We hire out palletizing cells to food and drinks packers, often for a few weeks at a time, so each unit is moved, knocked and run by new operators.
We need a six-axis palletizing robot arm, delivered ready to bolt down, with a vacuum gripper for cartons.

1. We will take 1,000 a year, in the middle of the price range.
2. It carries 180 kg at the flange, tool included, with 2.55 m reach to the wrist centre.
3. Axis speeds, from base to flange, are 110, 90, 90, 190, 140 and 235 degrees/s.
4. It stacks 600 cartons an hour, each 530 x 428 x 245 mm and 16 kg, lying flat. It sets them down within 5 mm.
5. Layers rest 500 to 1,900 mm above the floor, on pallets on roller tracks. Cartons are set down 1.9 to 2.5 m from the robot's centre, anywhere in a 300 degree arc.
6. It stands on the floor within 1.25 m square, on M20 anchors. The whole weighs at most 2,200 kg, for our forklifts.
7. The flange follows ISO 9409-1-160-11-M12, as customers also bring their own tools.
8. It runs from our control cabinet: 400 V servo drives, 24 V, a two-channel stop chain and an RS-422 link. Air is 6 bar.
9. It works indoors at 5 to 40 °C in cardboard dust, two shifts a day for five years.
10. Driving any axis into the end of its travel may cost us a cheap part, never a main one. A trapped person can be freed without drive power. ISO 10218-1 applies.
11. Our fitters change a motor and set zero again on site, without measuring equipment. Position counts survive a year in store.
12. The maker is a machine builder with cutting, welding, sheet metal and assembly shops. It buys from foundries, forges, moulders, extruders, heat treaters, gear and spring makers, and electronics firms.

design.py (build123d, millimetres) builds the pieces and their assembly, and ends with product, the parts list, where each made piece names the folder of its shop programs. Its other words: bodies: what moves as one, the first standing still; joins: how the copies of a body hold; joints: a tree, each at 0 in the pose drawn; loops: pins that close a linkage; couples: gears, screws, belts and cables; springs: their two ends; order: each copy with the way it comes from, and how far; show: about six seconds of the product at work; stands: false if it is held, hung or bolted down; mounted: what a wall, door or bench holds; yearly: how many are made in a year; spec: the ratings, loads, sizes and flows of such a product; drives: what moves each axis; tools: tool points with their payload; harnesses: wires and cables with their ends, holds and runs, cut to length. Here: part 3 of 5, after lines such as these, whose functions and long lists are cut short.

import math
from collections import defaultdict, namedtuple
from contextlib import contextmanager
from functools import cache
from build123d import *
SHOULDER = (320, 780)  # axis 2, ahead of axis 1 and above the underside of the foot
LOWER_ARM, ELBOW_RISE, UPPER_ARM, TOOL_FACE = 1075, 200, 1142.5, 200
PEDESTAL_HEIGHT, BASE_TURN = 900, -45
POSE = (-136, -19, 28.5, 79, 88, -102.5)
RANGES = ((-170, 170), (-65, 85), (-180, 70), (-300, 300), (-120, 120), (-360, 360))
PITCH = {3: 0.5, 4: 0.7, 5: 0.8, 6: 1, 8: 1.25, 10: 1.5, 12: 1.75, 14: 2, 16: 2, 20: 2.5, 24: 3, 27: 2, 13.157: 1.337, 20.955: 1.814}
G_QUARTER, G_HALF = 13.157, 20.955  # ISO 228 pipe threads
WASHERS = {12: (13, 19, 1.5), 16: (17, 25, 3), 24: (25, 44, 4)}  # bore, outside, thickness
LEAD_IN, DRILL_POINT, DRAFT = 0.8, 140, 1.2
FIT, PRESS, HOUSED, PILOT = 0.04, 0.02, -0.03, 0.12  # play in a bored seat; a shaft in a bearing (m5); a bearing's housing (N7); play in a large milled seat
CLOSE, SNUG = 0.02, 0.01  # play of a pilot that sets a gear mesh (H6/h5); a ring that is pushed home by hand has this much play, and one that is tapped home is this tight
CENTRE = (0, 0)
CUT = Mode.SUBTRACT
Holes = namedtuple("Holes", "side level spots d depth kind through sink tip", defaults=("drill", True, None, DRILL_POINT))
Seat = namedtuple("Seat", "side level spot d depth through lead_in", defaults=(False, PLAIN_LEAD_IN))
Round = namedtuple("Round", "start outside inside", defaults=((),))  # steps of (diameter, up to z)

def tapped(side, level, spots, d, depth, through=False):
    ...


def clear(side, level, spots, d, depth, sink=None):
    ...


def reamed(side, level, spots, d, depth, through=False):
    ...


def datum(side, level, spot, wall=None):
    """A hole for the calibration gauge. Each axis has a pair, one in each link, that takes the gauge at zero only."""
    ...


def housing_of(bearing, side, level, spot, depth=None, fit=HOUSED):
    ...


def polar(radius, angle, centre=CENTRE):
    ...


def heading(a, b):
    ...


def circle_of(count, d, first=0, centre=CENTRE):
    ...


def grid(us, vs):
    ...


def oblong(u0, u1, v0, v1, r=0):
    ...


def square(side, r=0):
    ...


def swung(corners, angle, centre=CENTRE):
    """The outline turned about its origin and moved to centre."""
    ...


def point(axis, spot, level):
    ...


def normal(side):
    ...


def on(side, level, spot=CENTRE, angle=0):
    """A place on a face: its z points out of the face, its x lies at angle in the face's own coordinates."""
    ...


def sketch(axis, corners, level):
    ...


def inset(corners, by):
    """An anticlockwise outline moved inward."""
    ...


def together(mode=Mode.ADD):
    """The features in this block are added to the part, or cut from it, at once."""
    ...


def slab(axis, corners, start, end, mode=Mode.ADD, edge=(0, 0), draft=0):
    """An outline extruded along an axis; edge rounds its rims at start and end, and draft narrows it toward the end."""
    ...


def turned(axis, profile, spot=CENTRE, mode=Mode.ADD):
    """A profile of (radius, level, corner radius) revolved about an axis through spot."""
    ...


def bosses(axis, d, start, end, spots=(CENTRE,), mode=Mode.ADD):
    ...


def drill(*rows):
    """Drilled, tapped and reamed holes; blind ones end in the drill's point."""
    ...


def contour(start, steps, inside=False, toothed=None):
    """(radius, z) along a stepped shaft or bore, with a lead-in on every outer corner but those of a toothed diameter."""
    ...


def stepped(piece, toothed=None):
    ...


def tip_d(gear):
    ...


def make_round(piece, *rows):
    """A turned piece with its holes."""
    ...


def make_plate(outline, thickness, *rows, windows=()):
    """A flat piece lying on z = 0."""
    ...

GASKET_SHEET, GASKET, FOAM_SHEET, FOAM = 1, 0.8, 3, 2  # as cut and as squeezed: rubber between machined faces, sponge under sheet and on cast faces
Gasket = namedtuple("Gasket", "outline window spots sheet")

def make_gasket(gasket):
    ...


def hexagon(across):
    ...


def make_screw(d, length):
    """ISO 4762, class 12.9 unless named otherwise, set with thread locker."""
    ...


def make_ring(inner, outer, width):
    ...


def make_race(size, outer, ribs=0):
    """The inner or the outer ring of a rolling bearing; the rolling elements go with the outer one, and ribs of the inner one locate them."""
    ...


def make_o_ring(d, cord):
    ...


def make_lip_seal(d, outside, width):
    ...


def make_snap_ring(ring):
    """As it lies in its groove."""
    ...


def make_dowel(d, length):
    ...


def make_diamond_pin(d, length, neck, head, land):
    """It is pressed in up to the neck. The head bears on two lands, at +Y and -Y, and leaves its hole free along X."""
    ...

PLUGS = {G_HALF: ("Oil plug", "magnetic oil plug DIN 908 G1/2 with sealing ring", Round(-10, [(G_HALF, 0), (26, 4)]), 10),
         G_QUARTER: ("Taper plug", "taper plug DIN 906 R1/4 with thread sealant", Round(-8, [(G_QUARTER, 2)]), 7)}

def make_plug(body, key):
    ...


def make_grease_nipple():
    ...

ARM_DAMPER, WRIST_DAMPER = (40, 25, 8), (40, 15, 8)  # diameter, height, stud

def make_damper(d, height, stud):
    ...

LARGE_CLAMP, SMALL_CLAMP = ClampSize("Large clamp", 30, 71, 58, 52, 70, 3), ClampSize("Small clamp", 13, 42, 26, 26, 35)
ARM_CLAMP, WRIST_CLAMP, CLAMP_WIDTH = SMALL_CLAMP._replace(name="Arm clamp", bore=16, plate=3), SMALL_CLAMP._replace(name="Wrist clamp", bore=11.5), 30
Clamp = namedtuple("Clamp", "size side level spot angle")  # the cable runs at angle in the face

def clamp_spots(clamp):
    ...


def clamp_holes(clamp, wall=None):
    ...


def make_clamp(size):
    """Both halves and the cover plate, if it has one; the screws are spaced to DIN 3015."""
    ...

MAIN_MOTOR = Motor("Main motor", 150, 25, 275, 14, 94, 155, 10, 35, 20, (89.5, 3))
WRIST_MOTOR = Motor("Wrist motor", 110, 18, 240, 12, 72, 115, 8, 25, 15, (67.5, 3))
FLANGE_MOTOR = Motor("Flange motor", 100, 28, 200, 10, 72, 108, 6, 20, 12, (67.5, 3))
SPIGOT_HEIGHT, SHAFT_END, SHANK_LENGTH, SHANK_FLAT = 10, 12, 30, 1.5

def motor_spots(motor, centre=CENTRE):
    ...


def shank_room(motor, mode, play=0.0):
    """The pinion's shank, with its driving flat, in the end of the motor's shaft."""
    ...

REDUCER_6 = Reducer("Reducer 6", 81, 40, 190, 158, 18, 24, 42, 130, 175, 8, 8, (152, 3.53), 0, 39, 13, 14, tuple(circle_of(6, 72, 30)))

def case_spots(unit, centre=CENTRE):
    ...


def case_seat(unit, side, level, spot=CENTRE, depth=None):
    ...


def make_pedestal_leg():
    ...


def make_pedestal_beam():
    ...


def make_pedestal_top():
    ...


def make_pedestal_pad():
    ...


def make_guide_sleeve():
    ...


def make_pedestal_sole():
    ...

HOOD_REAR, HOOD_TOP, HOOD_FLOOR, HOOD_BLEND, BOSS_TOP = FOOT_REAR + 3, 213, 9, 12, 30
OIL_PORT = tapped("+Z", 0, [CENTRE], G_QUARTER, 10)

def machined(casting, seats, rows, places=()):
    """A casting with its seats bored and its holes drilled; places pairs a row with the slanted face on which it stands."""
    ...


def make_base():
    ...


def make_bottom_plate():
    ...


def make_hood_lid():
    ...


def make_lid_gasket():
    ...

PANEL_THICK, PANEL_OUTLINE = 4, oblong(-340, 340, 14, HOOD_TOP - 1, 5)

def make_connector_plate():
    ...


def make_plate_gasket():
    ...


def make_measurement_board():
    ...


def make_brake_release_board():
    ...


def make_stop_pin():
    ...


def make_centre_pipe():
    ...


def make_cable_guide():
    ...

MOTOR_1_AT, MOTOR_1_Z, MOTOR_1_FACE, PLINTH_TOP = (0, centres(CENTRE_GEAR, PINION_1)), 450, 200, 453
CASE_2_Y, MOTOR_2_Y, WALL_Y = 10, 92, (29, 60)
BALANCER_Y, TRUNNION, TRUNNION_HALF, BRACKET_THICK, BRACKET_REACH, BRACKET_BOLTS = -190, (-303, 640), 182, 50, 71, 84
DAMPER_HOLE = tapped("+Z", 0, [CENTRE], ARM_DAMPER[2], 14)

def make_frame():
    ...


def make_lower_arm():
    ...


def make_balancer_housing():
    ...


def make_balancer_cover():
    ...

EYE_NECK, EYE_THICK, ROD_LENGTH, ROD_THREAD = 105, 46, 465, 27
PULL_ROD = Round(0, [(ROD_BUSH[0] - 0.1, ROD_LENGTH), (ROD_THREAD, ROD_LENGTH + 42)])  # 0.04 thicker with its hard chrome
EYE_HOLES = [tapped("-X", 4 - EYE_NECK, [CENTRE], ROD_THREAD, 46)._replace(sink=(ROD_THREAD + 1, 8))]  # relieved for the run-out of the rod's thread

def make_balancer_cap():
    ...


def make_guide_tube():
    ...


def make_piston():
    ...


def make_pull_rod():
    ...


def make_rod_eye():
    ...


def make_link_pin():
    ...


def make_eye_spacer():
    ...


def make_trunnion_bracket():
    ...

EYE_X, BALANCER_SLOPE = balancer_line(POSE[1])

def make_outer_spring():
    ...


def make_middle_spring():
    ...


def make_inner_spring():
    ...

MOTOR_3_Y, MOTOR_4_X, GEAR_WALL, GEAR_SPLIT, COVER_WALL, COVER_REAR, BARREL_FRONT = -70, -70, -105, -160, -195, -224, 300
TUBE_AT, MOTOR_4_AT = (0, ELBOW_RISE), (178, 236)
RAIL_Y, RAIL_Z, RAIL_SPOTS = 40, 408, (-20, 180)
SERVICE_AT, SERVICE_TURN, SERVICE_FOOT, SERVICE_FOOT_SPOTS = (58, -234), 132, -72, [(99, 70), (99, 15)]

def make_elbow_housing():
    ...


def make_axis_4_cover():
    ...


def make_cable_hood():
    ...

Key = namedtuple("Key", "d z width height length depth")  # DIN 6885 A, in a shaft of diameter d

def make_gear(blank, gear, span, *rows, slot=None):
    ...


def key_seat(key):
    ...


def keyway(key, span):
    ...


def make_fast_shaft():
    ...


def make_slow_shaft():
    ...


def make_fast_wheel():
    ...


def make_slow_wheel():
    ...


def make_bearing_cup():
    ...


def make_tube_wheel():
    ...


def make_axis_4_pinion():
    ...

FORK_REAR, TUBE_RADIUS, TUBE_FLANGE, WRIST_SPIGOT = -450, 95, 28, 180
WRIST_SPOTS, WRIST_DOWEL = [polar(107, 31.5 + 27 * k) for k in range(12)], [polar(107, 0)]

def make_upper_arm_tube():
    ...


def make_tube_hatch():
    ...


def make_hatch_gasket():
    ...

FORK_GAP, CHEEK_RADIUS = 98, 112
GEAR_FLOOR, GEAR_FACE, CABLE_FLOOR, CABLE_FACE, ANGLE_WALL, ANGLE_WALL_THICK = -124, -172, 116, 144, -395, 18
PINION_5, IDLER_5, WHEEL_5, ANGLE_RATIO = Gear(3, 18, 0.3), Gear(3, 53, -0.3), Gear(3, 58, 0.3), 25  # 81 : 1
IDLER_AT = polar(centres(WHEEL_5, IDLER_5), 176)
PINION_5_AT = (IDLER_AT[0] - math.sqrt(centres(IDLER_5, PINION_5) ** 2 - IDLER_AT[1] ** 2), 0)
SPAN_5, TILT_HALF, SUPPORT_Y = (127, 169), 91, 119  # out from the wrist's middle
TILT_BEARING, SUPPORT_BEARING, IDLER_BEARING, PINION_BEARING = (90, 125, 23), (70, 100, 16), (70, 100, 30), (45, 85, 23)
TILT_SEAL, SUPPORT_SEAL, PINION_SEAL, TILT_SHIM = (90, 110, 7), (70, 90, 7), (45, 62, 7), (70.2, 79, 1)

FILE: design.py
TILT_SEAL_Y, SUPPORT_SEAL_Y, PINION_SEAL_Y = -TILT_HALF - 2, TILT_HALF + 3, GEAR_FLOOR + PINION_BEARING[2] + PINION_SEAL[2] + 1  # their backs
# The idler stands off the line of its neighbours, on two eccentrics that spanners turn from the open cheek: the axle brings it toward that line,
# and the sleeve shares what it gains between the two meshes. One screw then clamps axle, sleeve and bearing against a pad of the fork.
IDLER_COLLAR, IDLER_SOCKET, AXLE_THROW, SLEEVE_THROW = 78, (45, 46), 3, 1.5
IDLER_PAD = (sum(SPAN_5) - IDLER_BEARING[2]) / 2
JOURNAL_AT = polar(SLEEVE_THROW, -90, IDLER_AT)
AXLE_AT = polar(AXLE_THROW, 180, JOURNAL_AT)
GEAR_CHEEK = [(-336, -72, 55), (-215, -CHEEK_RADIUS, 160), (CHEEK_RADIUS, -CHEEK_RADIUS, CHEEK_RADIUS), (CHEEK_RADIUS, CHEEK_RADIUS, CHEEK_RADIUS), (-215, CHEEK_RADIUS, 160), (-336, 72, 55)]
CABLE_CHEEK = [(-340, -68, 45), (-215, -98, 170), (88, -88, 86), (88, 88, 86), (-215, 98, 170), (-340, 68, 45)]
CHEEK_RIM, CABLE_RIM = 15, 19  # the cable cheek is a deep channel, as it bears the thrust of the taper bearing
GEAR_CHEEK_SPOTS = [(-328.5, 0), (104.5, 0)] + [(x, side * z) for x, z in ((-270, 85.9), (-170, 104.5), (-60, 104.5), polar(104.5, 58)) for side in (1, -1)]
CABLE_CHEEK_SPOTS = [(-332.5, 0), (80.5, 0)] + [(x, side * z) for x, z in ((-260, 79.5), (-130, 87.7), (0, 83.4)) for side in (1, -1)]
# The fork's crotch is a wedge. One degree past each end of the range, a pad of the tilt housing lands flat on a damper on its flank.
STOP_ANGLE, STOP_PAD, NOSE_WALL = RANGES[4][1] + 1, (110, 106), 14
FLANK = STOP_PAD[1] + WRIST_DAMPER[1]
DAMPER_5_PLACES = [Rot(0, side * STOP_ANGLE, 0) * on("-Z" if side < 0 else "+Z", -side * FLANK, (STOP_PAD[0], 0)) for side in (1, -1)]
NECK_ROWS = [(FORK_REAR + 20, -117, 117, 117, 116), (-390, -122, 116, 116, 102), (-350, -136, 116, 114, 76), (-310, -146, 116, 113, 56), (-270, -149, 116, 113, 46),
             (-230, -149, 116, 113, 42), (-185, -149, 116, 113, 42), (-140, -149, 116, 113, 42)]  # x, right, left, half height, corner radius
ANGLE_BOX, ANGLE_FLANGE, ANGLE_SPOTS = oblong(-48, 48, -80, 80, 30), 14, grid((-68, 68), (-40, 40))
ANGLE_DOWEL = reamed("-X", ANGLE_WALL, [(-78, 0)], 10, 12)  # it lines the gearbox's output up with the pinion's bearing
ANGLE_PIN = (24, 9.96, 2)  # length, head and land of a diamond pin: the pilot centres the gearbox, and the pin only clocks it
LEAD_WAY = oblong(40, 86, -24, 24, 12)  # for the lead of motor 6
FORK_SEATS = [Seat("-X", FORK_REAR, CENTRE, WRIST_SPIGOT, ANGLE_WALL - FORK_REAR), housing_of(TILT_BEARING, "-Y", GEAR_FLOOR, CENTRE), Seat("-Y", -IDLER_PAD, AXLE_AT, *IDLER_SOCKET),
              housing_of(SUPPORT_BEARING, "+Y", SUPPORT_Y, CENTRE), housing_of(PINION_BEARING, "-Y", GEAR_FLOOR, PINION_5_AT),
              Seat("-Y", GEAR_FLOOR + TILT_BEARING[2], CENTRE, TILT_SEAL[1], TILT_SEAL_Y - GEAR_FLOOR - TILT_BEARING[2], True),
              Seat("+Y", SUPPORT_Y - SUPPORT_BEARING[2], CENTRE, SUPPORT_SEAL[1], SUPPORT_Y - SUPPORT_BEARING[2] - SUPPORT_SEAL_Y, True),
              Seat("-Y", GEAR_FLOOR + PINION_BEARING[2], PINION_5_AT, PINION_SEAL[1], PINION_SEAL[2] + 1)]
CHEEK_CLAMP = Clamp(WRIST_CLAMP, "+Y", CABLE_FLOOR, (-125, -50), 180)
CHEEK_WINDOW = oblong(-232, -166, -18, 26, 16)
FORK_HOLES = [tapped("-X", FORK_REAR, WRIST_SPOTS, 12, 24), reamed("-X", FORK_REAR, WRIST_DOWEL, 10, 12), tapped("-X", ANGLE_WALL, ANGLE_SPOTS, 8, ANGLE_WALL_THICK, True),
              tapped("-Y", GEAR_FACE, GEAR_CHEEK_SPOTS, 6, 13), tapped("+Y", CABLE_FACE, CABLE_CHEEK_SPOTS, 6, 13),
              tapped("-Y", IDLER_SOCKET[1] - IDLER_PAD, [AXLE_AT], 12, 20), clamp_holes(CHEEK_CLAMP), ANGLE_DOWEL]
DATUM_5 = (108, 0)
FORK_DATUM = datum("+Y", CABLE_FLOOR, DATUM_5, CABLE_FLOOR - FORK_GAP)
FORK_PLACES = [(DAMPER_HOLE._replace(depth=NOSE_WALL, through=True), place) for place in DAMPER_5_PLACES]


def neck(wall, rows):
    return Solid.make_loft([sketch("X", oblong(y0 + wall, y1 - wall, wall - z, z - wall, r - wall), x).outer_wire() for x, y0, y1, z, r in rows])


def behind_nose(wall):
    """The side view of what lies behind the wedge's flanks."""
    tip, slope = -(FLANK + wall) / math.sin(math.radians(STOP_ANGLE)), 1 / math.tan(math.radians(STOP_ANGLE))
    return [(FORK_REAR, -150), (tip + 150 * slope, -150), (tip, 0, 20 - wall), (tip + 150 * slope, 150), (FORK_REAR, 150)]


@cache
def fork_room():
    with BuildPart() as part:
        slab("X", oblong(-106, 101, -101, 101, 76), ANGLE_WALL + ANGLE_WALL_THICK, -290, edge=(8, 0))
        slab("X", oblong(-108, 103, -102, 102, 42), -315, -140, edge=(20, 0))
        slab("Y", behind_nose(NOSE_WALL), -200, 200, Mode.INTERSECT)
    return part.solid()


@cache
def fork_casting():
    with BuildPart() as part:
        add(neck(0, NECK_ROWS))
        slab("Y", behind_nose(0), -200, 200, Mode.INTERSECT)
        with together():
            turned("X", [(0, FORK_REAR), (119, FORK_REAR), (121, FORK_REAR + 26, 6), (105, FORK_REAR + 36), (0, FORK_REAR + 36)])
            slab("Y", GEAR_CHEEK, -FORK_GAP, GEAR_FACE, edge=(8, 0))
            slab("Y", CABLE_CHEEK, FORK_GAP, CABLE_FACE, edge=(4, 0))
            slab("Y", oblong(60, DATUM_5[0] + 12, -12, 12, 11), FORK_GAP, CABLE_FLOOR)  # ear for the calibration gauge
        with together(CUT):
            slab("Y", inset(GEAR_CHEEK, CHEEK_RIM), GEAR_FACE, GEAR_FLOOR, edge=(0, 2))
            slab("Y", inset(CABLE_CHEEK, CABLE_RIM), CABLE_FACE, CABLE_FLOOR, edge=(0, 3))
        turned("Y", [(0, SUPPORT_SEAL_Y), (54, SUPPORT_SEAL_Y), (62, FORK_GAP + 6), (62, SUPPORT_Y), (0, SUPPORT_Y)])
        add(fork_room(), mode=CUT)
        with together(CUT):
            bosses("X", WRIST_SPIGOT - 20, FORK_REAR, ANGLE_WALL - 6)
            slab("X", inset(ANGLE_BOX, -3), FORK_REAR, ANGLE_WALL + 30)
            slab("X", LEAD_WAY, FORK_REAR, ANGLE_WALL + 30)
            slab("Y", CHEEK_WINDOW, 100, CABLE_FACE)
            bosses("Y", SUPPORT_SEAL[1] - 6, 90, CABLE_FACE)
        with together():
            bosses("Y", TILT_SEAL[1] + 20, GEAR_FLOOR, TILT_SEAL_Y)
            bosses("Y", PINION_BEARING[1] + 22, GEAR_FLOOR, PINION_SEAL_Y + 5, [PINION_5_AT])
            turned("Y", [(0, GEAR_FLOOR), (38, GEAR_FLOOR), (38, -80, 8), (17, -74), (15, -56, 4), (0, -56)], AXLE_AT)
            bosses("Y", IDLER_COLLAR, GEAR_FLOOR, -IDLER_PAD, [IDLER_AT])
        with together(CUT):
            bosses("Y", PINION_SEAL[1] - 6, GEAR_FLOOR, -85, [PINION_5_AT])
            bosses("Y", TILT_SEAL[1] - 6, GEAR_FLOOR, -85)
    return part.part


def make_wrist_fork():
    return machined(fork_casting(), FORK_SEATS, FORK_HOLES + [FORK_DATUM], FORK_PLACES)


COVER_FLANGE, CROWN, CROWN_BOSS = 8, 17, 12
CROWN_CLAMPS = [Clamp(LARGE_CLAMP, "+Z", CROWN, (-110, -10), -50), Clamp(SMALL_CLAMP, "+Z", CROWN, (-62, 28), -50)]  # they hold the tool's hoses between axes 4 and 5
WRIST_PLUG = tapped("+Z", CROWN, [(-88, -55)], G_QUARTER, 13, True)
WRIST_GASKET = Gasket(GEAR_CHEEK, inset(GEAR_CHEEK, CHEEK_RIM), GEAR_CHEEK_SPOTS, GASKET_SHEET)
CHEEK_GASKET = Gasket(CABLE_CHEEK, inset(CABLE_CHEEK, CHEEK_RIM), CABLE_CHEEK_SPOTS, GASKET_SHEET)


def cheek_cover(outline, height, wall):
    """A flanged, crowned lid that lies on z = 0."""
    slab("Z", outline, 0, COVER_FLANGE, draft=3, edge=(0, 1.5))
    slab("Z", inset(outline, CHEEK_RIM - 1), COVER_FLANGE, height, draft=20, edge=(0, height - COVER_FLANGE))
    slab("Z", inset(outline, CHEEK_RIM + 2), 0, height - wall, CUT, draft=20, edge=(0, height - COVER_FLANGE - 3))


@cache
def gear_cover_casting():
    with BuildPart() as part:
        cheek_cover(GEAR_CHEEK, WRIST_PLUG.level, 6)
        turned("Z", [(0, 4), (12, 4), (15, 14), (0, 14)], WRIST_PLUG.spots[0])
    return part.part


@cache
def cable_cover_casting():
    with BuildPart() as part:
        cheek_cover(CABLE_CHEEK, CROWN, 5)
        for spot in (spot for clamp in CROWN_CLAMPS for spot in clamp_spots(clamp)):
            turned("Z", [(0, CROWN - CROWN_BOSS), (6, CROWN - CROWN_BOSS), (8, CROWN - 2), (0, CROWN - 2)], spot)
    return part.part


GEAR_COVER_HOLES = [clear("-Z", 0, GEAR_CHEEK_SPOTS, 6, COVER_FLANGE), WRIST_PLUG]
CABLE_COVER_HOLES = [clear("-Z", 0, CABLE_CHEEK_SPOTS, 6, COVER_FLANGE), *(clamp_holes(clamp, CROWN_BOSS) for clamp in CROWN_CLAMPS)]


def make_wrist_gear_cover():
    return machined(gear_cover_casting(), [], GEAR_COVER_HOLES)


def make_wrist_cable_cover():
    return machined(cable_cover_casting(), [], CABLE_COVER_HOLES)


def make_wrist_gasket():
    return make_gasket(WRIST_GASKET)


def make_cheek_gasket():
    return make_gasket(CHEEK_GASKET)


# These stand along z, which points out from the wrist's middle.
HUB_RECESS, OUTPUT_END, WHEEL_CAP = 4, 48, (90, 10)
TILT_WHEEL = Round(TILT_HALF - HUB_RECESS, [(TILT_BEARING[0] + PRESS, -GEAR_FLOOR), (100, SPAN_5[0]), (tip_d(WHEEL_5), SPAN_5[1])])
TILT_WHEEL_SPOTS, TILT_WHEEL_RECESS = circle_of(12, 70), Seat("+Z", SPAN_5[1], CENTRE, WHEEL_CAP[0], 28)
RECESS_FLOOR = SPAN_5[1] - TILT_WHEEL_RECESS.depth
TILT_WHEEL_HOLES = [clear("+Z", RECESS_FLOOR, TILT_WHEEL_SPOTS[1:], 10, RECESS_FLOOR - TILT_WHEEL.start), reamed("-Z", TILT_WHEEL.start, TILT_WHEEL_SPOTS[:1], 10, 13)]
IDLER_SHOULDER, JOURNAL_D, SLEEVE_TOP, AXLE_TOP, SLEEVE_FLATS, AXLE_FLATS = IDLER_PAD + IDLER_BEARING[2], 52, SPAN_5[1] + 6, SPAN_5[1] + 12, 70, 55
IDLER = Round(SPAN_5[0], [(tip_d(IDLER_5), SPAN_5[1])], [(IDLER_BEARING[1] + HOUSED, IDLER_SHOULDER), (92, SPAN_5[1])])
IDLER_SLEEVE = Round(IDLER_PAD + 0.5, [(IDLER_BEARING[0] - SNUG, IDLER_SHOULDER), (IDLER_COLLAR, SLEEVE_TOP)], [(JOURNAL_D, SLEEVE_TOP)])
AXLE_HEAD = Round(IDLER_PAD + 0.5, [(JOURNAL_D - SNUG, SLEEVE_TOP), (64, AXLE_TOP)])
AXLE_SHANK = Round(IDLER_PAD - IDLER_SOCKET[1] + 1, [(IDLER_SOCKET[0] + SNUG, AXLE_HEAD.start)])
AXLE_HOLE = clear("+Z", AXLE_TOP, [(-AXLE_THROW, 0)], 12, AXLE_TOP - AXLE_SHANK.start, (20, 11))
PULLER_HOLES = tapped("+Z", AXLE_TOP, circle_of(2, 36, 90), 8, 14)
PINION_5_TEETH, PINION_5_KEY = (SPAN_5[0] - 1, SPAN_5[1] + 1), Key(35, 8, 10, 8, 70, 5)
PINION_5_SHAFT = Round(-32, [(PINION_5_KEY.d + PRESS, OUTPUT_END), (PINION_BEARING[0] + PRESS, -GEAR_FLOOR), (48, PINION_5_TEETH[0]), (tip_d(PINION_5), PINION_5_TEETH[1])])  # its key passes inside the seal's lip
CABLE_BORE = 38
TRUNNION_5 = Round(TILT_HALF - HUB_RECESS, [(SUPPORT_BEARING[0] + PRESS, SUPPORT_Y + TILT_SHIM[2]), (TILT_SHIM[1], SUPPORT_Y + 4)], [(CABLE_BORE, SUPPORT_Y + 4)])
TRUNNION_5_HOLES = clear("+Z", SUPPORT_Y + 4, circle_of(6, 55, 30), 6, SUPPORT_Y + 4 - TRUNNION_5.start, (11, 11))


# The lead of motor 6 winds on a drum on the trunnion, out of a loop that rolls in the cable cheek, so axis 5 bends it and doesn't twist it.
DRUM_THREADS, DRUM_TIE = tapped("+Z", SUPPORT_Y + 4, circle_of(2, 55), 4, 9), 35  # the tie's angle
DRUM_RADIUS, DRUM_WALL, DRUM_RIM, DRUM_FLANGE, DRUM_HEIGHT, DRUM_GAP = 40, 5, 51, 3, 23, (DRUM_TIE + 14, DRUM_TIE + 104)


def make_tilt_wheel():
    return machined(make_gear(TILT_WHEEL, WHEEL_5, SPAN_5), [TILT_WHEEL_RECESS], TILT_WHEEL_HOLES)


def make_idler():
    return make_gear(IDLER, IDLER_5, SPAN_5)


def spanner_flats(across, start, end):
    for angle in (0, 180):
        slab("Z", swung(oblong(across / 2, across, -across, across), angle), start, end, CUT)


def make_idler_sleeve():
    with BuildPart() as part:
        stepped(IDLER_SLEEVE._replace(inside=()))
        turned("Z", [(0, IDLER_SLEEVE.start), *contour(IDLER_SLEEVE.start, IDLER_SLEEVE.inside, True), (0, SLEEVE_TOP)], (0, -SLEEVE_THROW), CUT)
        spanner_flats(SLEEVE_FLATS, SPAN_5[1], SLEEVE_TOP)
    return part.part


def make_idler_axle():
    r = AXLE_SHANK.outside[0][0] / 2
    with BuildPart() as part:
        stepped(AXLE_HEAD, AXLE_HEAD.outside[0][0])
        turned("Z", [(0, AXLE_SHANK.start), (r - LEAD_IN, AXLE_SHANK.start), (r, AXLE_SHANK.start + LEAD_IN), (r, AXLE_HEAD.start + 1), (0, AXLE_HEAD.start + 1)], AXLE_HOLE.spots[0])
        spanner_flats(AXLE_FLATS, SLEEVE_TOP, AXLE_TOP)
        drill(AXLE_HOLE, PULLER_HOLES)
    return part.part


def make_axis_5_pinion():
    return make_gear(PINION_5_SHAFT, PINION_5, PINION_5_TEETH, slot=key_seat(PINION_5_KEY))


def make_hollow_trunnion():
    return make_round(TRUNNION_5, TRUNNION_5_HOLES, DRUM_THREADS)


def make_cable_drum():
    inner, lid, throat = DRUM_RADIUS - DRUM_WALL, DRUM_HEIGHT - DRUM_FLANGE, CABLE_BORE / 2 - 1
    with BuildPart() as part:
        turned("Z", [(inner, 1), (DRUM_RADIUS, 1), (DRUM_RADIUS, lid), (DRUM_RIM, lid, 1), (DRUM_RIM, DRUM_HEIGHT, 1), (inner, DRUM_HEIGHT)])
        slab("Z", [CENTRE, *(polar(2 * DRUM_RIM, angle) for angle in DRUM_GAP)], 0, DRUM_HEIGHT, CUT)  # the lead's way to the bore
        bosses("Z", DRUM_WALL - 0.2, 1, DRUM_HEIGHT, [polar(DRUM_RADIUS - DRUM_WALL / 2, angle) for angle in DRUM_GAP])
        turned("Z", [(throat, 0), (DRUM_RIM, 0), (DRUM_RIM, DRUM_FLANGE, 2), (throat, DRUM_FLANGE, 2.5)])
        for z in (DRUM_FLANGE, lid - 2.5):  # slots for the tie
            slab("Z", swung(oblong(inner - 1, DRUM_RADIUS + 1, -2.5, 2.5), DRUM_TIE), z, z + 2.5, CUT)
        drill(clear("+Z", DRUM_FLANGE, DRUM_THREADS.spots, 4, DRUM_FLANGE))
    return part.part


MOTOR_5_X = ANGLE_WALL - ANGLE_FLANGE


MOTOR_5_HOLES = tapped("-X", MOTOR_5_X, motor_spots(WRIST_MOTOR), 8, 16)


def make_angle_gear_case():
    x = PINION_5_AT[0]
    with BuildPart() as part:
        bosses("X", WRIST_SPIGOT - CLOSE, MOTOR_5_X, ANGLE_WALL)
        slab("X", oblong(58, 110, -24, 24, 12), MOTOR_5_X, ANGLE_WALL, CUT)
        slab("X", ANGLE_BOX, ANGLE_WALL, x + 80)
        slab("Y", [(MOTOR_5_X, -95), (x + 80, -95, 85), (x + 80, 95, 85), (MOTOR_5_X, 95)], -95, 95, Mode.INTERSECT)
        with together(CUT):
            bosses("X", WRIST_MOTOR.spigot, MOTOR_5_X, MOTOR_5_X + SHAFT_END + 1)
            bosses("X", 36.3, MOTOR_5_X, x)
            bosses("Y", 144, -19, 34, [PINION_5_AT])
            bosses("Y", 55.2, -60, 60, [PINION_5_AT])
            bosses("X", MOTOR_5_HOLES.d, MOTOR_5_X, MOTOR_5_X + MOTOR_5_HOLES.depth, MOTOR_5_HOLES.spots)
            drill(clear("-X", MOTOR_5_X, ANGLE_SPOTS, 8, ANGLE_FLANGE), reamed("-X", MOTOR_5_X, ANGLE_DOWEL.spots, ANGLE_DOWEL.d, ANGLE_FLANGE, True))
    return part.part


def make_angle_gear_output():
    """Hollow shaft and bevel wheel, drawn at its pitch cone."""
    with BuildPart() as part:
        turned("Z", [(PINION_5_KEY.d / 2, -OUTPUT_END), (27.5, -OUTPUT_END), (27.5, -33.8), (70, -33.8), (70, -18.5), (46, -12.5), (27.5, -12.5), (27.5, OUTPUT_END), (PINION_5_KEY.d / 2, OUTPUT_END)])
        slab(*keyway(PINION_5_KEY, (-OUTPUT_END, OUTPUT_END)), CUT)
    return part.part


def make_angle_gear_input():
    reach = PINION_5_AT[0] - MOTOR_5_X
    with BuildPart() as part:
        turned("Z", [(0, SHAFT_END), (18, SHAFT_END), (18, reach - 70), (12, reach - 46), (0, reach - 46)])
        shank_room(WRIST_MOTOR, Mode.ADD, 0.01)
    return part.part


CASE_6_X, MOTOR_6_X, TILT_REAR = 130, 96, -60
TILT_SKIN = [(0, TILT_REAR), (78, TILT_REAR), (80, 60, 40), (95, 95, 15), (95, CASE_6_X), (0, CASE_6_X)]
TILT_COVER_SPOTS, MOTOR_PLATE_SPOTS = circle_of(4, 141, 45), circle_of(4, 140)
TILT_SEATS = [case_seat(REDUCER_6, "+X", CASE_6_X, depth=CASE_6_X - MOTOR_6_X), Seat("-Y", -TILT_HALF, CENTRE, TILT_BEARING[0] + 2 * FIT, HUB_RECESS),
              Seat("+Y", TILT_HALF, CENTRE, SUPPORT_BEARING[0] + 2 * FIT, HUB_RECESS)]
TILT_HOLES = [tapped("+X", CASE_6_X, case_spots(REDUCER_6), 8, 19), tapped("+X", MOTOR_6_X, MOTOR_PLATE_SPOTS, 6, 13), tapped("-X", TILT_REAR, TILT_COVER_SPOTS, 6, 13),
              tapped("-Y", HUB_RECESS - TILT_HALF, TILT_WHEEL_SPOTS[1:], 10, 18), reamed("-Y", HUB_RECESS - TILT_HALF, TILT_WHEEL_SPOTS[:1], 10, 12),
              tapped("+Y", TILT_HALF - HUB_RECESS, TRUNNION_5_HOLES.spots, 6, 12)]
AXIS_6_PORTS = [Rot(angle, 0, 0) * on("+Z", TILT_SKIN[-2][0], (107, 0)) for angle in (45, 225)]  # to fill and to drain
TILT_PLACES = [(row, port) for port in AXIS_6_PORTS for row in (OIL_PORT, Holes("+Z", 0, [CENTRE], 6, 17))]
TILT_DATUM = datum("+Y", TILT_SKIN[-2][0], DATUM_5)  # it serves axes 5 and 6


@cache
def tilt_casting():
    with BuildPart() as part:
        turned("X", TILT_SKIN)
        for side in (1, -1):
            turned("Y", [(0, 0), (58, 0), (54, side * TILT_HALF), (0, side * TILT_HALF)])
            slab("Y", oblong(STOP_PAD[0] - 22, STOP_PAD[0] + 18, -STOP_PAD[1], STOP_PAD[1], 4), 0, side * 22, draft=DRAFT)  # pads for the dampers
        bosses("X", 122, TILT_REAR, CASE_6_X, mode=CUT)
        slab("X", oblong(30, 70, -18, 18, 10), TILT_REAR, 22, CUT)  # channel for the lead of motor 6
        bosses("Y", CABLE_BORE + 2, 0, TILT_HALF, mode=CUT)
    return part.part


def make_tilt_housing():
    return machined(tilt_casting(), TILT_SEATS, TILT_HOLES + [TILT_DATUM], TILT_PLACES)


TILT_COVER = [(78, 0), (75, 62, 26), (0, 62), (0, 57), (70, 57, 22), (72.5, 0)]
TILT_COVER_HOLES = [clear("-Z", 0, TILT_COVER_SPOTS, 6, 10)]
TILT_GASKET = Gasket(square(2 * TILT_COVER[0][0], TILT_COVER[0][0]), swung(square(124, 40), 45), TILT_COVER_SPOTS, GASKET_SHEET)


@cache
def tilt_cover_casting():
    with BuildPart() as part:
        turned("Z", TILT_COVER)
        for spot in TILT_COVER_SPOTS:
            slab("Z", swung(oblong(60, 95, -10.5, 10.5, 10), heading(CENTRE, spot)), 0, 60, draft=-1.5)
        turned("Z", [(0, 0), *TILT_COVER[:3]], mode=Mode.INTERSECT)
        for spot in TILT_COVER_SPOTS:  # scallops for the screws
            slab("Z", swung(oblong(64.5, 95, -6, 6, 5.5), heading(CENTRE, spot)), TILT_COVER_HOLES[0].depth, 64, CUT, draft=-1.5)
    return part.part


def make_tilt_cover():
    return machined(tilt_cover_casting(), [], TILT_COVER_HOLES)


def make_tilt_gasket():
    return make_gasket(TILT_GASKET)


MOTOR_PLATE = Round(0, [(REDUCER_6.spigot - 2 * FIT, 6), (124, 13)], [(FLANGE_MOTOR.spigot, 13)])
MOTOR_PLATE_HOLES = [clear("+Z", 6, MOTOR_PLATE_SPOTS, 6, 6), tapped("-Z", 0, motor_spots(FLANGE_MOTOR), 6, 8)]
PLATE_RING, PLATE_GROOVE = (125, 2), (3, 1.5)  # an O-ring inside the screws; width and depth of its groove
# Tool face to ISO 9409-1-160-11-M12, on z = 0; the heads of its own screws lie under the floor of the recess.
FLANGE_THICK = TOOL_FACE - CASE_6_X - REDUCER_6.face
TOOL_SPOTS, TOOL_RECESS = circle_of(12, 160, 90), (100, 8)
TOOL_FLANGE = Round(-FLANGE_THICK - 4, [(146, -20), (200, 0)], [(REDUCER_6.output + FIT, -FLANGE_THICK), (40, -TOOL_RECESS[1]), (TOOL_RECESS[0], 0)])
TOOL_FLANGE_HOLES = [tapped("+Z", 0, TOOL_SPOTS[1:], 12, 20, True), reamed("+Z", 0, TOOL_SPOTS[:1], 12, 12),
                     clear("+Z", -TOOL_RECESS[1], REDUCER_6.out_spots, 14, FLANGE_THICK - TOOL_RECESS[1], (22, 14.5)), datum("+X", TOOL_FLANGE.outside[1][0] / 2, (0, -10))]


def make_motor_plate():
    width, depth = PLATE_GROOVE
    with BuildPart() as part:
        stepped(MOTOR_PLATE)
        turned("Z", oblong((sum(PLATE_RING) - width) / 2, (sum(PLATE_RING) + width) / 2, 0, depth), mode=CUT)
        drill(*MOTOR_PLATE_HOLES)
    return part.part


def make_tool_flange():
    return make_round(TOOL_FLANGE, *TOOL_FLANGE_HOLES)


# ---------------------------------------------------------------- dress: hose rail and service plate on the elbow housing
RAIL_BAR, RAIL_BEND = (10, 70), 25
RAIL_REAR, RAIL_FRONT, HOSE_SLANT = -372, 295, -45
RAIL_PATH = [(RAIL_REAR, RAIL_Z + 95), (RAIL_REAR, RAIL_Z + RAIL_BAR[0] / 2), (RAIL_FRONT, RAIL_Z + RAIL_BAR[0] / 2), (RAIL_FRONT, 635)]
RAIL_CLAMPS = {"rail rear": Clamp(LARGE_CLAMP, "-X", RAIL_REAR - RAIL_BAR[0] / 2, (RAIL_Y, RAIL_Z + 60), HOSE_SLANT),
               "rail middle": Clamp(LARGE_CLAMP, "+Z", RAIL_Z + RAIL_BAR[0], (20, RAIL_Y), 0),
               "rail front": Clamp(LARGE_CLAMP, "+X", RAIL_FRONT + RAIL_BAR[0] / 2, (RAIL_Y, 600), HOSE_SLANT),
               "rail foot": Clamp(SMALL_CLAMP, "-Z", RAIL_Z, (243, RAIL_Y + 15), -50),
               "rail air": Clamp(SMALL_CLAMP, "+X", RAIL_FRONT + RAIL_BAR[0] / 2, (RAIL_Y - 15, 530), HOSE_SLANT)}
RAIL_HOLES = [clear("+Z", RAIL_Z + RAIL_BAR[0], grid(RAIL_SPOTS, (RAIL_Y,)), 10, RAIL_BAR[0])] + [clamp_holes(clamp, RAIL_BAR[0]) for clamp in RAIL_CLAMPS.values()]


def bent_strip(path, thickness, radius):
    """The edge-on outline of a strip along its middle line, bent to a middle radius."""
    sides = []
    for way in (1, -1):
        side = []
        for k, here in enumerate(map(Vector, path)):
            into = (here - Vector(path[k - 1])).normalized() if k else (Vector(path[1]) - here).normalized()
            out = (Vector(path[k + 1]) - here).normalized() if k + 1 < len(path) else into
            there = here + Vector(-into.Y - out.Y, into.X + out.X) * (way * thickness / 2 / (1 + into.dot(out)))
            side.append((there.X, there.Y, radius - math.copysign(thickness / 2, way * into.cross(out).Z) if 0 < k < len(path) - 1 else 0))
        sides += side[::way]
    return sides

def make_hose_rail():
    with BuildPart() as part:
        slab("Y", bent_strip(RAIL_PATH, RAIL_BAR[0], RAIL_BEND), RAIL_Y - RAIL_BAR[1] / 2, RAIL_Y + RAIL_BAR[1] / 2)
        drill(*RAIL_HOLES)
    return part.part


SERVICE_THICK, SERVICE_WIDTH, SERVICE_HEIGHT, SERVICE_BEND = 5, 190, 142, 6
SERVICE_PATH = [(115, SERVICE_THICK / 2), (75, SERVICE_THICK / 2), (75, SERVICE_HEIGHT - SERVICE_THICK / 2), (-75, SERVICE_HEIGHT - SERVICE_THICK / 2)]
SERVICE_BOX_AT, SERVICE_BOX_SPOTS, SERVICE_AIR_AT = (-14, 4), circle_of(2, 126, 70), (50, 44)
SERVICE_HOLES = [clear("+Z", SERVICE_THICK, SERVICE_FOOT_SPOTS, 8, SERVICE_THICK), Holes("+Z", SERVICE_HEIGHT, [SERVICE_AIR_AT], 20.5, SERVICE_THICK)]
SERVICE_THREADS = tapped("+Z", SERVICE_HEIGHT, swung(SERVICE_BOX_SPOTS, 0, SERVICE_BOX_AT), 5, SERVICE_THICK, True)
SERVICE_SOCKETS = (146, 105)  # where the tool cable comes in and goes out


def make_service_plate():
    with BuildPart() as part:
        slab("Y", bent_strip(SERVICE_PATH, SERVICE_THICK, SERVICE_BEND + SERVICE_THICK / 2), -SERVICE_WIDTH / 2, SERVICE_WIDTH / 2)
        drill(*SERVICE_HOLES, SERVICE_THREADS)
    return part.part


def make_service_box():
    with BuildPart() as part:
        turned("Z", [(0, 0), (53, 0), (53, 38), (56, 38), (56, 46, 3), (0, 46)])
        slab("Z", swung(oblong(-71, 71, -8, 8, 7), 70), 0, 5)
        for angle in SERVICE_SOCKETS:
            add(Solid.make_cylinder(7, 64, Plane((0, 0, 22), z_dir=Vector(polar(1, angle)))))
        drill(clear("+Z", 5, SERVICE_BOX_SPOTS, 5, 5))
    return part.part


# ---------------------------------------------------------------- gripper (origin on the tool face, X out of it, Z up)
CARTON, CARTON_X, CARTON_TOP = (530, 428, 245), 220, -120  # the cups' lips lie lower than flange and wrist, which pass over the next carton
DECK_Z, DECK_THICK, SPINE, SPINE_END, ADAPTER_THICK = -80, 10, 60, 590, 24
CHAMBER_Z = DECK_Z + DECK_THICK
SPINE_AT = (0, CHAMBER_Z + SPINE / 2)
SPINE_END_SPOTS, SPINE_SPOTS = swung(grid((-17, 17), (-17, 17)), 0, SPINE_AT), grid((290, 380, 470, 560), (0,))
GRIPPER_X = 445
CHAMBER_AT, CHAMBER_HEIGHT, CHAMBER_RIM = 203, 74, 18  # each chamber is drawn about its own middle, its tall side toward +y
CHAMBER_OUTLINE, CHAMBER_TALL = oblong(-190, 190, -168, 168, 14), oblong(-186, 186, -40, 165, 10)
CHAMBER_SPOTS = grid((-181, 0, 181), (-159, 159)) + grid((-181, 181), (-55,))
CHAMBER_GASKET = Gasket(CHAMBER_OUTLINE, inset(CHAMBER_OUTLINE, CHAMBER_RIM), CHAMBER_SPOTS, GASKET_SHEET)
CUP_SPOTS = grid((-156, -52, 52, 156), (-130, -65, 0, 65, 130))
JUNCTION_BOX, JUNCTION_X, JUNCTION_SPOTS = (320, 230, 140), 382, grid((-172, 172), (0,))
UNIT_SPOTS = grid((-32, 32), (0,))  # the pneumatic units share one pair of holes
EJECTOR_AT, SWITCH_AT, FILTER_AT, REGULATOR_AT, VALVE_AT = (0, 128), (135, 68), (130, 0), (-60, 62), (0, -108)
TOP_STATIONS = [EJECTOR_AT, REGULATOR_AT, SWITCH_AT, FILTER_AT, (-SWITCH_AT[0], SWITCH_AT[1]), (-FILTER_AT[0], FILTER_AT[1])]
LOW_STATIONS, LOW_HEIGHT, CHAMBER_ROOF = [(130, VALVE_AT[1]), (-130, VALVE_AT[1])], 20, 9
CHAMBER_HOLES = [tapped("-Z", 0, CHAMBER_SPOTS, 6, 12),
                 tapped("+Z", CHAMBER_HEIGHT, [s for at in TOP_STATIONS for s in swung(UNIT_SPOTS, 0, at)], 5, 10),
                 tapped("+Z", LOW_HEIGHT, [s for at in LOW_STATIONS for s in swung(UNIT_SPOTS, 0, at)], 5, 10),
                 Holes("+Z", CHAMBER_HEIGHT, [EJECTOR_AT], 20, CHAMBER_ROOF),
                 tapped("+Z", CHAMBER_HEIGHT, TOP_STATIONS[2::2], G_QUARTER, CHAMBER_ROOF, True),  # ports for the vacuum switch; the spare one is plugged
                 tapped("+Z", LOW_HEIGHT, [VALVE_AT], G_QUARTER, CHAMBER_ROOF, True)]  # port for the blow-off air
ADAPTER = Round(-5, [(TOOL_RECESS[0] - 2 * FIT, 0), (200, ADAPTER_THICK)])
ADAPTER_HOLES = [clear("+Z", ADAPTER_THICK, TOOL_SPOTS[1::2], 12, ADAPTER_THICK, (20, 12)), clear("-Z", ADAPTER.start, SPINE_END_SPOTS, 10, ADAPTER_THICK - ADAPTER.start, (17, 16)), reamed("-Z", 0, TOOL_SPOTS[:1], 12, 14)]


def on_both_sides(spots):
    return swung(spots, 0, (GRIPPER_X, CHAMBER_AT)) + swung(spots, 180, (GRIPPER_X, -CHAMBER_AT))


DECK_OUTLINE = oblong(GRIPPER_X - 198, GRIPPER_X + 198, -376, 376, 12)
DECK_HOLES = [clear("+Z", DECK_THICK, SPINE_SPOTS, 10, DECK_THICK), clear("+Z", DECK_THICK, on_both_sides(CHAMBER_SPOTS), 6, DECK_THICK),
              tapped("+Z", DECK_THICK, on_both_sides(CUP_SPOTS), G_QUARTER, DECK_THICK, True)]
SPINE_CLAMPS = [Clamp(size, "-Y", -SPINE / 2, (x, SPINE_AT[1] + 14), 90) for size, x in ((LARGE_CLAMP, 85), (SMALL_CLAMP, 143))]
SPINE_HOLES = [tapped("-X", ADAPTER_THICK, SPINE_END_SPOTS, 10, 25), tapped("-Z", CHAMBER_Z, SPINE_SPOTS, 10, 23),
               tapped("+Z", CHAMBER_Z + SPINE, swung(JUNCTION_SPOTS, 0, (JUNCTION_X, 0)), 8, 19), *map(clamp_holes, SPINE_CLAMPS)]


def make_gripper_adapter():
    return make_round(ADAPTER, *ADAPTER_HOLES)


def make_gripper_spine():
    with BuildPart() as part:
        slab("X", swung(square(SPINE), 0, SPINE_AT), ADAPTER_THICK, SPINE_END)
        drill(*SPINE_HOLES)
    return part.part


def make_gripper_deck():
    return make_plate(DECK_OUTLINE, DECK_THICK, *DECK_HOLES)


@cache
def chamber_casting():
    with BuildPart() as part:
        slab("Z", CHAMBER_OUTLINE, 0, LOW_HEIGHT, draft=2)
        slab("Z", CHAMBER_TALL, LOW_HEIGHT, CHAMBER_HEIGHT, draft=1.5, edge=(0, 3))
        with together(CUT):
            slab("Z", inset(CHAMBER_OUTLINE, CHAMBER_RIM), 0, LOW_HEIGHT - CHAMBER_ROOF, draft=3)
            slab("Z", inset(CHAMBER_TALL, 16), 0, CHAMBER_HEIGHT - CHAMBER_ROOF, draft=2)
        with together():
            for row in CHAMBER_HOLES[1:3]:
                for spot in row.spots:
                    turned("Z", [(0, row.level - 16), (6, row.level - 16), (7, row.level - 5), (0, row.level - 5)], spot)
    return part.part


def make_vacuum_chamber():
    return machined(chamber_casting(), [], CHAMBER_HOLES)


def make_chamber_gasket():
    return make_gasket(CHAMBER_GASKET)


def make_suction_cup():
    h = DECK_Z - CARTON_TOP
    with BuildPart() as part:
        turned("Z", [(3, -9), (G_QUARTER / 2, -9), (G_QUARTER / 2, 0), (11, 0), (11, 9), (23, 15), (13, 21), (23, 27), (14, 32), (26, h), (23, h), (10, 33), (3, 12)])
    return part.part


def unit_foot(half_width):
    slab("Z", oblong(-40, 40, -half_width, half_width, 4), 0, 4)
    drill(clear("+Z", 4, UNIT_SPOTS, 5, 4))


def make_ejector():
    with BuildPart() as part:
        slab("X", oblong(-30, 30, 0, 48, 6), -140, 120)
        turned("X", [(0, 120), (17, 120), (17, 135), (23, 135), (23, 215, 4), (9, 215), (9, 190), (0, 190)], (0, 25))  # silencer
        bosses("Z", 20, 0, 20, mode=CUT)
        drill(clear("+Z", 48, UNIT_SPOTS, 5, 48, (11, 44)))
    return part.part


def make_vacuum_switch():
    with BuildPart() as part:
        unit_foot(16)
        bosses("Z", 14, 4, 40)
        slab("Z", square(32, 3), 40, 74)
        bosses("Z", 5, 0, 40, mode=CUT)
    return part.part


def make_air_filter():
    with BuildPart() as part:
        unit_foot(20)
        slab("Z", square(40, 5), 4, 30)
        turned("Z", [(0, 30), (18, 30), (18, 72, 8), (0, 72)])
    return part.part


def make_regulator():
    with BuildPart() as part:
        unit_foot(25)
        slab("Z", square(50, 6), 4, 75)
        turned("Z", [(0, 75), (24, 75), (18, 108), (25, 108), (24, 155, 6), (0, 155)])
    return part.part


def make_solenoid_valve():
    with BuildPart() as part:
        unit_foot(22)
        slab("Z", oblong(-24, 24, -22, 22, 3), 4, 52)
        for y in (-11, 11):  # the coils for suction and for blow-off
            slab("Z", oblong(-16, 16, y - 10, y + 10, 4), 52, 90)
        slab("Z", square(28, 4), 90, 98)
    return part.part


def make_elbow_fitting():
    with BuildPart() as part:
        stepped(Round(-8, [(G_QUARTER, 0), (15, 30)]))
        slab("Z", hexagon(17), 0, 6)
        bosses("X", 14, 0, 22, [(0, 20)])
        bosses("Z", 6, -8, 23, mode=CUT)
        bosses("X", 5, 0, 22, [(0, 20)], CUT)
    return part.part


def make_junction_box():
    x, y, z = JUNCTION_BOX
    with BuildPart() as part:
        slab("Z", oblong(-x / 2 - 24, x / 2 + 24, -25, 25, 5), 0, 3)
        drill(clear("+Z", 3, JUNCTION_SPOTS, 8, 3))
        slab("Z", oblong(-x / 2, x / 2, -y / 2, y / 2, 4), 0, z - 16)
        slab("Z", oblong(-x / 2 - 2, x / 2 + 2, -y / 2 - 2, y / 2 + 2, 6), z - 16, z, edge=(0, 2))  # lid
        bosses("Z", 10, z, z + 3, grid((14 - x / 2, x / 2 - 14), (14 - y / 2, y / 2 - 14)))  # its screws
        slab("Z", oblong(1.5 - x / 2, x / 2 - 1.5, 1.5 - y / 2, y / 2 - 1.5, 2.5), 3, z - 1.5, CUT)
    return part.part


def make_carton():
    return make_plate(oblong(0, CARTON[0], -CARTON[1] / 2, CARTON[1] / 2, 4), CARTON[2])


# ---------------------------------------------------------------- the links in the pose
BASE = Pos(0, 0, PEDESTAL_HEIGHT) * Rot(0, 0, BASE_TURN)
FRAME = BASE * Rot(0, 0, POSE[0])
ARM = FRAME * Pos(SHOULDER[0], 0, SHOULDER[1]) * Rot(0, POSE[1], 0)
HOUSING = ARM * Pos(0, 0, LOWER_ARM) * Rot(0, POSE[2], 0)
TUBE = HOUSING * Pos(0, 0, ELBOW_RISE) * Rot(POSE[3], 0, 0)
FORK = TUBE * Pos(UPPER_ARM, 0, 0)
TILT = FORK * Rot(0, POSE[4], 0)
TOOL = TILT * Pos(TOOL_FACE, 0, 0) * Rot(POSE[5], 0, 0)
DRUM, GRIPPER = TILT * on("+Y", DRUM_THREADS.level), TOOL * Pos(0, 0, DECK_Z)
BALANCER = FRAME * Pos(TRUNNION[0], BALANCER_Y, TRUNNION[1]) * Rot(0, -BALANCER_SLOPE, 0)
PANEL = BASE * on("+X", HOOD_REAR - FOAM - PANEL_THICK)
SERVICE = HOUSING * on("+Y", SERVICE_FOOT, SERVICE_AT, SERVICE_TURN)
CHAMBERS = [TOOL * on("+Z", CHAMBER_Z + GASKET, (GRIPPER_X, side * CHAMBER_AT), 90 - 90 * side) for side in (1, -1)]
LINKS = ("base", "frame", "lower arm", "elbow", "upper arm", "tilt", "tool")
AXES = (FRAME, ARM * on("+Y", 0), HOUSING * on("+Y", 0), TUBE * on("+X", 0), TILT * on("+Y", 0), TOOL * on("+X", 0))
MOTORS = ((MAIN_MOTOR, FRAME * on("-Z", MOTOR_1_Z, MOTOR_1_AT, 180)), (MAIN_MOTOR, FRAME * on("-Y", MOTOR_2_Y, SHOULDER, -90)), (MAIN_MOTOR, HOUSING * on("-Y", MOTOR_3_Y)),
          (WRIST_MOTOR, HOUSING * on("-X", MOTOR_4_X, MOTOR_4_AT)), (WRIST_MOTOR, FORK * on("+X", MOTOR_5_X)), (FLANGE_MOTOR, TILT * on("+X", MOTOR_6_X)))
FLIP = Rot(180, 0, 0)

# ---------------------------------------------------------------- parts list
ORANGE, CREAM, STEEL, BLACK, ALUMINIUM = "#f8540a paint", "#f7f4e3 paint", "steel", "blackened steel", "aluminium"
IRON, MILD, ALLOY, GEAR_STEEL, CAST_ALLOY, BAR_ALLOY = "ductile iron", "mild steel S235", "alloy steel 42CrMo4", "case-hardening steel 16MnCr5", "aluminium A356", "aluminium 6061-T6"
PIECES, SHAPES = {}, {}


def made(material, finish, *makers):
    for maker in makers:
        folder = maker.__name__.removeprefix("make_")
        name = folder.replace("_", " ").capitalize()
        PIECES[name], SHAPES[name] = {"folder": folder, "material": material, "finish": finish}, (maker,)


def bought(name, label, shape, **more):
    PIECES[name], SHAPES[name] = {"bought": label, **more}, shape
    return name


def thread(male, d, start, end, pitch=None):
    return {"male": male, "d": d, "pitch": pitch or PITCH[d], "from": list(start), "to": list(end)}


def threads_of(*rows):
    return [thread(False, row.d, at := point(row.side, spot, row.level), at - normal(row.side) * row.depth) for row in rows for spot in row.spots]


made(MILD, CREAM, make_pedestal_sole, make_pedestal_leg, make_pedestal_beam, make_pedestal_top, make_pedestal_pad)
made(IRON, ORANGE, make_base, make_frame, make_lower_arm, make_balancer_housing, make_trunnion_bracket, make_elbow_housing, make_upper_arm_tube, make_wrist_fork, make_tilt_housing)
made(CAST_ALLOY, ORANGE, make_axis_4_cover, make_wrist_gear_cover, make_wrist_cable_cover, make_tilt_cover)
made(CAST_ALLOY, "#eeeeea paint", make_cable_hood)
made(CAST_ALLOY, ALUMINIUM, make_vacuum_chamber)
made(MILD, ORANGE, make_hood_lid, make_bottom_plate, make_connector_plate, make_balancer_cover, make_balancer_cap, make_tube_hatch)
made(MILD, "zinc steel", make_hose_rail)
made(IRON, BLACK, make_centre_pipe, make_guide_tube, make_piston)
made("steel C45", BLACK, make_eye_spacer, make_motor_plate, make_guide_sleeve, make_bearing_cup)
made(ALLOY, BLACK, make_stop_pin, make_rod_eye, make_link_pin, make_idler_axle, make_idler_sleeve, make_hollow_trunnion, make_tool_flange)
made(ALLOY, "chrome", make_pull_rod)
made(GEAR_STEEL, STEEL, make_axis_4_pinion, make_fast_shaft, make_fast_wheel, make_slow_shaft, make_slow_wheel, make_tube_wheel, make_axis_5_pinion, make_idler, make_tilt_wheel)
made("spring steel", BLACK, make_outer_spring, make_middle_spring, make_inner_spring)
made(BAR_ALLOY, ALUMINIUM, make_gripper_adapter, make_gripper_spine, make_gripper_deck)
made("stainless steel 304", "stainless steel", make_service_plate)
made("acetal (POM)", "black plastic", make_cable_guide)
made("PA12", "black plastic", make_cable_drum)
made("rubber NBR", "black rubber", make_wrist_gasket, make_cheek_gasket, make_tilt_gasket, make_chamber_gasket)
made("foam", "black rubber", make_lid_gasket, make_plate_gasket, make_hatch_gasket)
made("FR4", "green", make_measurement_board, make_brake_release_board)
PIECES["Pull rod"]["threads"] = [thread(True, ROD_THREAD, (0, 0, PULL_ROD.outside[1][1]), (0, 0, ROD_LENGTH))]
PIECES["Rod eye"]["threads"] = threads_of(*EYE_HOLES)

# ---------------------------------------------------------------- putting it together
PLACES, BODIES, JOINS, JOINTS, COUPLES, STEPS = defaultdict(list), {link: [] for link in LINKS}, [], [], [], [[]]


def at(place, x=0.0, y=0.0, z=0.0):
    return [round(v, 4) for v in (place * Pos(x, y, z)).position]


def way(place, x=0.0, y=0.0, z=1.0):
    return [round(v, 7) for v in ((place * Pos(x, y, z)).position - place.position).normalized()]


def lift(z):
    return Pos(0, 0, z)


def copy(name, body, place):
    PLACES[name].append(place)
    BODIES.setdefault(body, []).append(f"{name}-{len(PLACES[name])}")
    return BODIES[body][-1]


def step(names, place, travel):
    """They come in along the place's z, from above if travel is positive."""
    STEPS[-1].append({"put": names, "from": way(place, z=travel), "travel": abs(travel)} if STEPS[-1] else {"put": names})


def put(name, body, place, travel=100, **joined):
    """One copy; joined names the kind of join and the copy that it is joined to."""
    new = copy(name, body, place)
    step([new], place, travel)
    JOINS.extend([new, other, kind] for kind, other in joined.items())
    return new


def put_all(name, body, places, travel=100):
    names = [copy(name, body, place) for place in places]
    step(names, places[0], travel)
    return names


@contextmanager
def group(name, place, travel):
    """Built aside, then put on as one."""
    STEPS.append([])
    yield
    steps = STEPS.pop()
    first = not STEPS[-1]
    STEPS[-1] += [{"group": name, "steps": steps}, {"put": ["@" + name]} | ({} if first else {"from": way(place, z=travel), "travel": abs(travel)})]


def seats_of(frame, row):
    """Where the heads bear in a row of clearance holes."""
    return [frame * on(row.side, row.level, spot) * lift(-row.sink[1] if row.sink else 0) for spot in row.spots]


def over(frame, row, height):
    """Where the heads bear above a row of tapped holes."""
    return [place * lift(height) for place in seats_of(frame, row)]


def screws(body, d, length, places, washer=False, travel=None):
    if washer:
        inner, outer, thick = WASHERS[d]
        name = bought(f"Washer M{d}", f"hardened washer {inner} x {outer} x {thick}", (make_ring, inner, outer, thick), material="steel", finish=BLACK)
        put_all(name, body, places, travel or 40)
        places = [place * lift(thick) for place in places]
    own = {"threads": [thread(True, d, (0, 0, 0), (0, 0, -length))], "material": "steel"} if d > 20 else {}
    label = f"socket cap screw M{d}x{length} class 8.8" if own else f"ISO4762 M{d}x{length}"
    return put_all(bought(f"Screw M{d}x{length}", label, (make_screw, d, length), finish=BLACK, **own), body, places, travel or length + 10)


def race(label, size, ring, ribs):
    grams = round(math.pi / 4 * (size[1] ** 2 - size[0] ** 2) * size[2] * 0.0058)
    share = {"inner": 0.35, "outer": 0.65}[ring]
    return bought(f"Bearing {label.split()[-1]} {ring} ring", label, (make_race, size, ring == "outer", ribs), grams=round(grams * share), material="steel", finish=STEEL)


def bearing(label, size, place, inner_body, outer_body, travel, shaft=None, housing=None, ribs=0):
    """Both rings; each is pressed on its shaft or into its housing, if that is named."""
    rings = [copy(race(label, size, ring, ribs), body, place) for ring, body in (("inner", inner_body), ("outer", outer_body))]
    step(rings, place, travel)
    JOINS.extend([ring, other, "press"] for ring, other in zip(rings, (shaft, housing)) if other)


def o_ring(size, body, place, travel):
    put(bought(f"O ring {size[0]}", f"ORING {size[0]}x{size[1]}", (make_o_ring, *size)), body, place, travel)


def lip_seal(size, body, place, travel, housing):
    name = bought(f"Shaft seal {size[0]}", "radial shaft seal DIN 3760 {} x {} x {} NBR".format(*size), (make_lip_seal, *size), material="rubber NBR", finish="black rubber")
    put(name, body, place, travel, press=housing)


def snap_ring(ring, body, place, travel, into):
    label = f"snap ring {'SW' if ring.groove < ring.seat else 'SB'} {ring.seat} x {ring.thick}"
    put(bought(f"Snap ring {ring.seat}", label, (make_snap_ring, ring), material="spring steel", finish=BLACK, flexible=True), body, place, travel, snap=into)


def grease_nipple(body, place):
    put(bought("Grease nipple", "grease nipple DIN 71412 A M6", (make_grease_nipple,), material="steel", finish="zinc steel", threads=[thread(True, 6, (0, 0, 0), (0, 0, -5.5))]), body, place, 20)


def dowel(d, length, body, place, into):
    put(bought(f"Dowel {d}x{length}", f"ISO2338 {d}x{length}", (make_dowel, d, length)), body, place, length + 10, press=into)


def diamond_pin(size, body, frame, row, into):
    """The row's hole lies on the first axis of its face, so the lands stand across the line to the pilot."""
    length, head, land = size
    label, shape = f"hardened diamond locating pin {row.d} m6 x {length}, head {head}, lands {land} wide", (make_diamond_pin, row.d, length, row.depth, head, land)
    put(bought(f"Diamond pin {row.d}x{length}", label, shape, material="steel", finish=STEEL), body, over(frame, row, -row.depth)[0], length + 10, press=into)


def plugs(frame, row, body):
    name, label, shape, key = PLUGS[row.d]
    bought(name, label, (make_plug, shape, key), material="steel", finish="zinc steel", threads=[thread(True, row.d, (0, 0, 0), (0, 0, shape.start))])
    put_all(name, body, seats_of(frame, row), 25)


def dampers(size, body, places):
    name = bought(f"Damper {size[0]}x{size[1]}", "polyurethane stop buffer {} x {} with stud M{}".format(*size), (make_damper, *size), material="TPU", finish="black rubber",
                  threads=[thread(True, size[2], (0, 0, 0), (0, 0, -1.5 * size[2]))])
    for place in places:
        put(name, body, place, 25)


def gasket(name, body, place, sheet=GASKET_SHEET, squeezed=GASKET):
    put(name, body, place * lift((squeezed - sheet) / 2), 30)


HOLDS = {}


def cable_clamp(key, frame, clamp, body):
    size, place = clamp.size, frame * on(clamp.side, clamp.level, clamp.spot, clamp.angle)
    name = bought(size.name, f"split cable clamp, bore {size.bore}, screws {size.spacing} apart", (make_clamp, size), material="PP", finish="black plastic")
    HOLDS[key] = {"by": put(name, body, place, 30), "at": at(place, z=size.height / 2), "along": way(place, 1, 0, 0)}
    screws(body, 6, size.screw, over(frame, clamp_holes(clamp), size.height + size.plate))


def hinge(name, on_body, place, axis, follows, ratio, between, unit=False):
    """A shaft of a drive train: it turns about the direction of an axis, and follows a joint."""
    JOINTS.append({"name": name, "type": "hinge", "on": on_body, "moves": name, "at": at(place), "axis": way(axis)})
    COUPLES.append({"follows": name, "drive": follows, "ratio": ratio, "between": between} | ({"unit": True} if unit else {}))


MOTOR_RATINGS = {MAIN_MOTOR: ("28 N m and 18.5 A at stall, 70 N m peak, 1.5 N m/A, 4200 rpm at most", 24000),
                 WRIST_MOTOR: ("15 N m and 7 A at stall, 36 N m peak, 2.2 N m/A, 2800 rpm at most", 11500),
                 FLANGE_MOTOR: ("7.5 N m and 4.2 A at stall, 18 N m peak, 1.8 N m/A, 3500 rpm at most", 7800)}
MOTOR_COPIES, MOTOR_SOCKETS = {}, {}
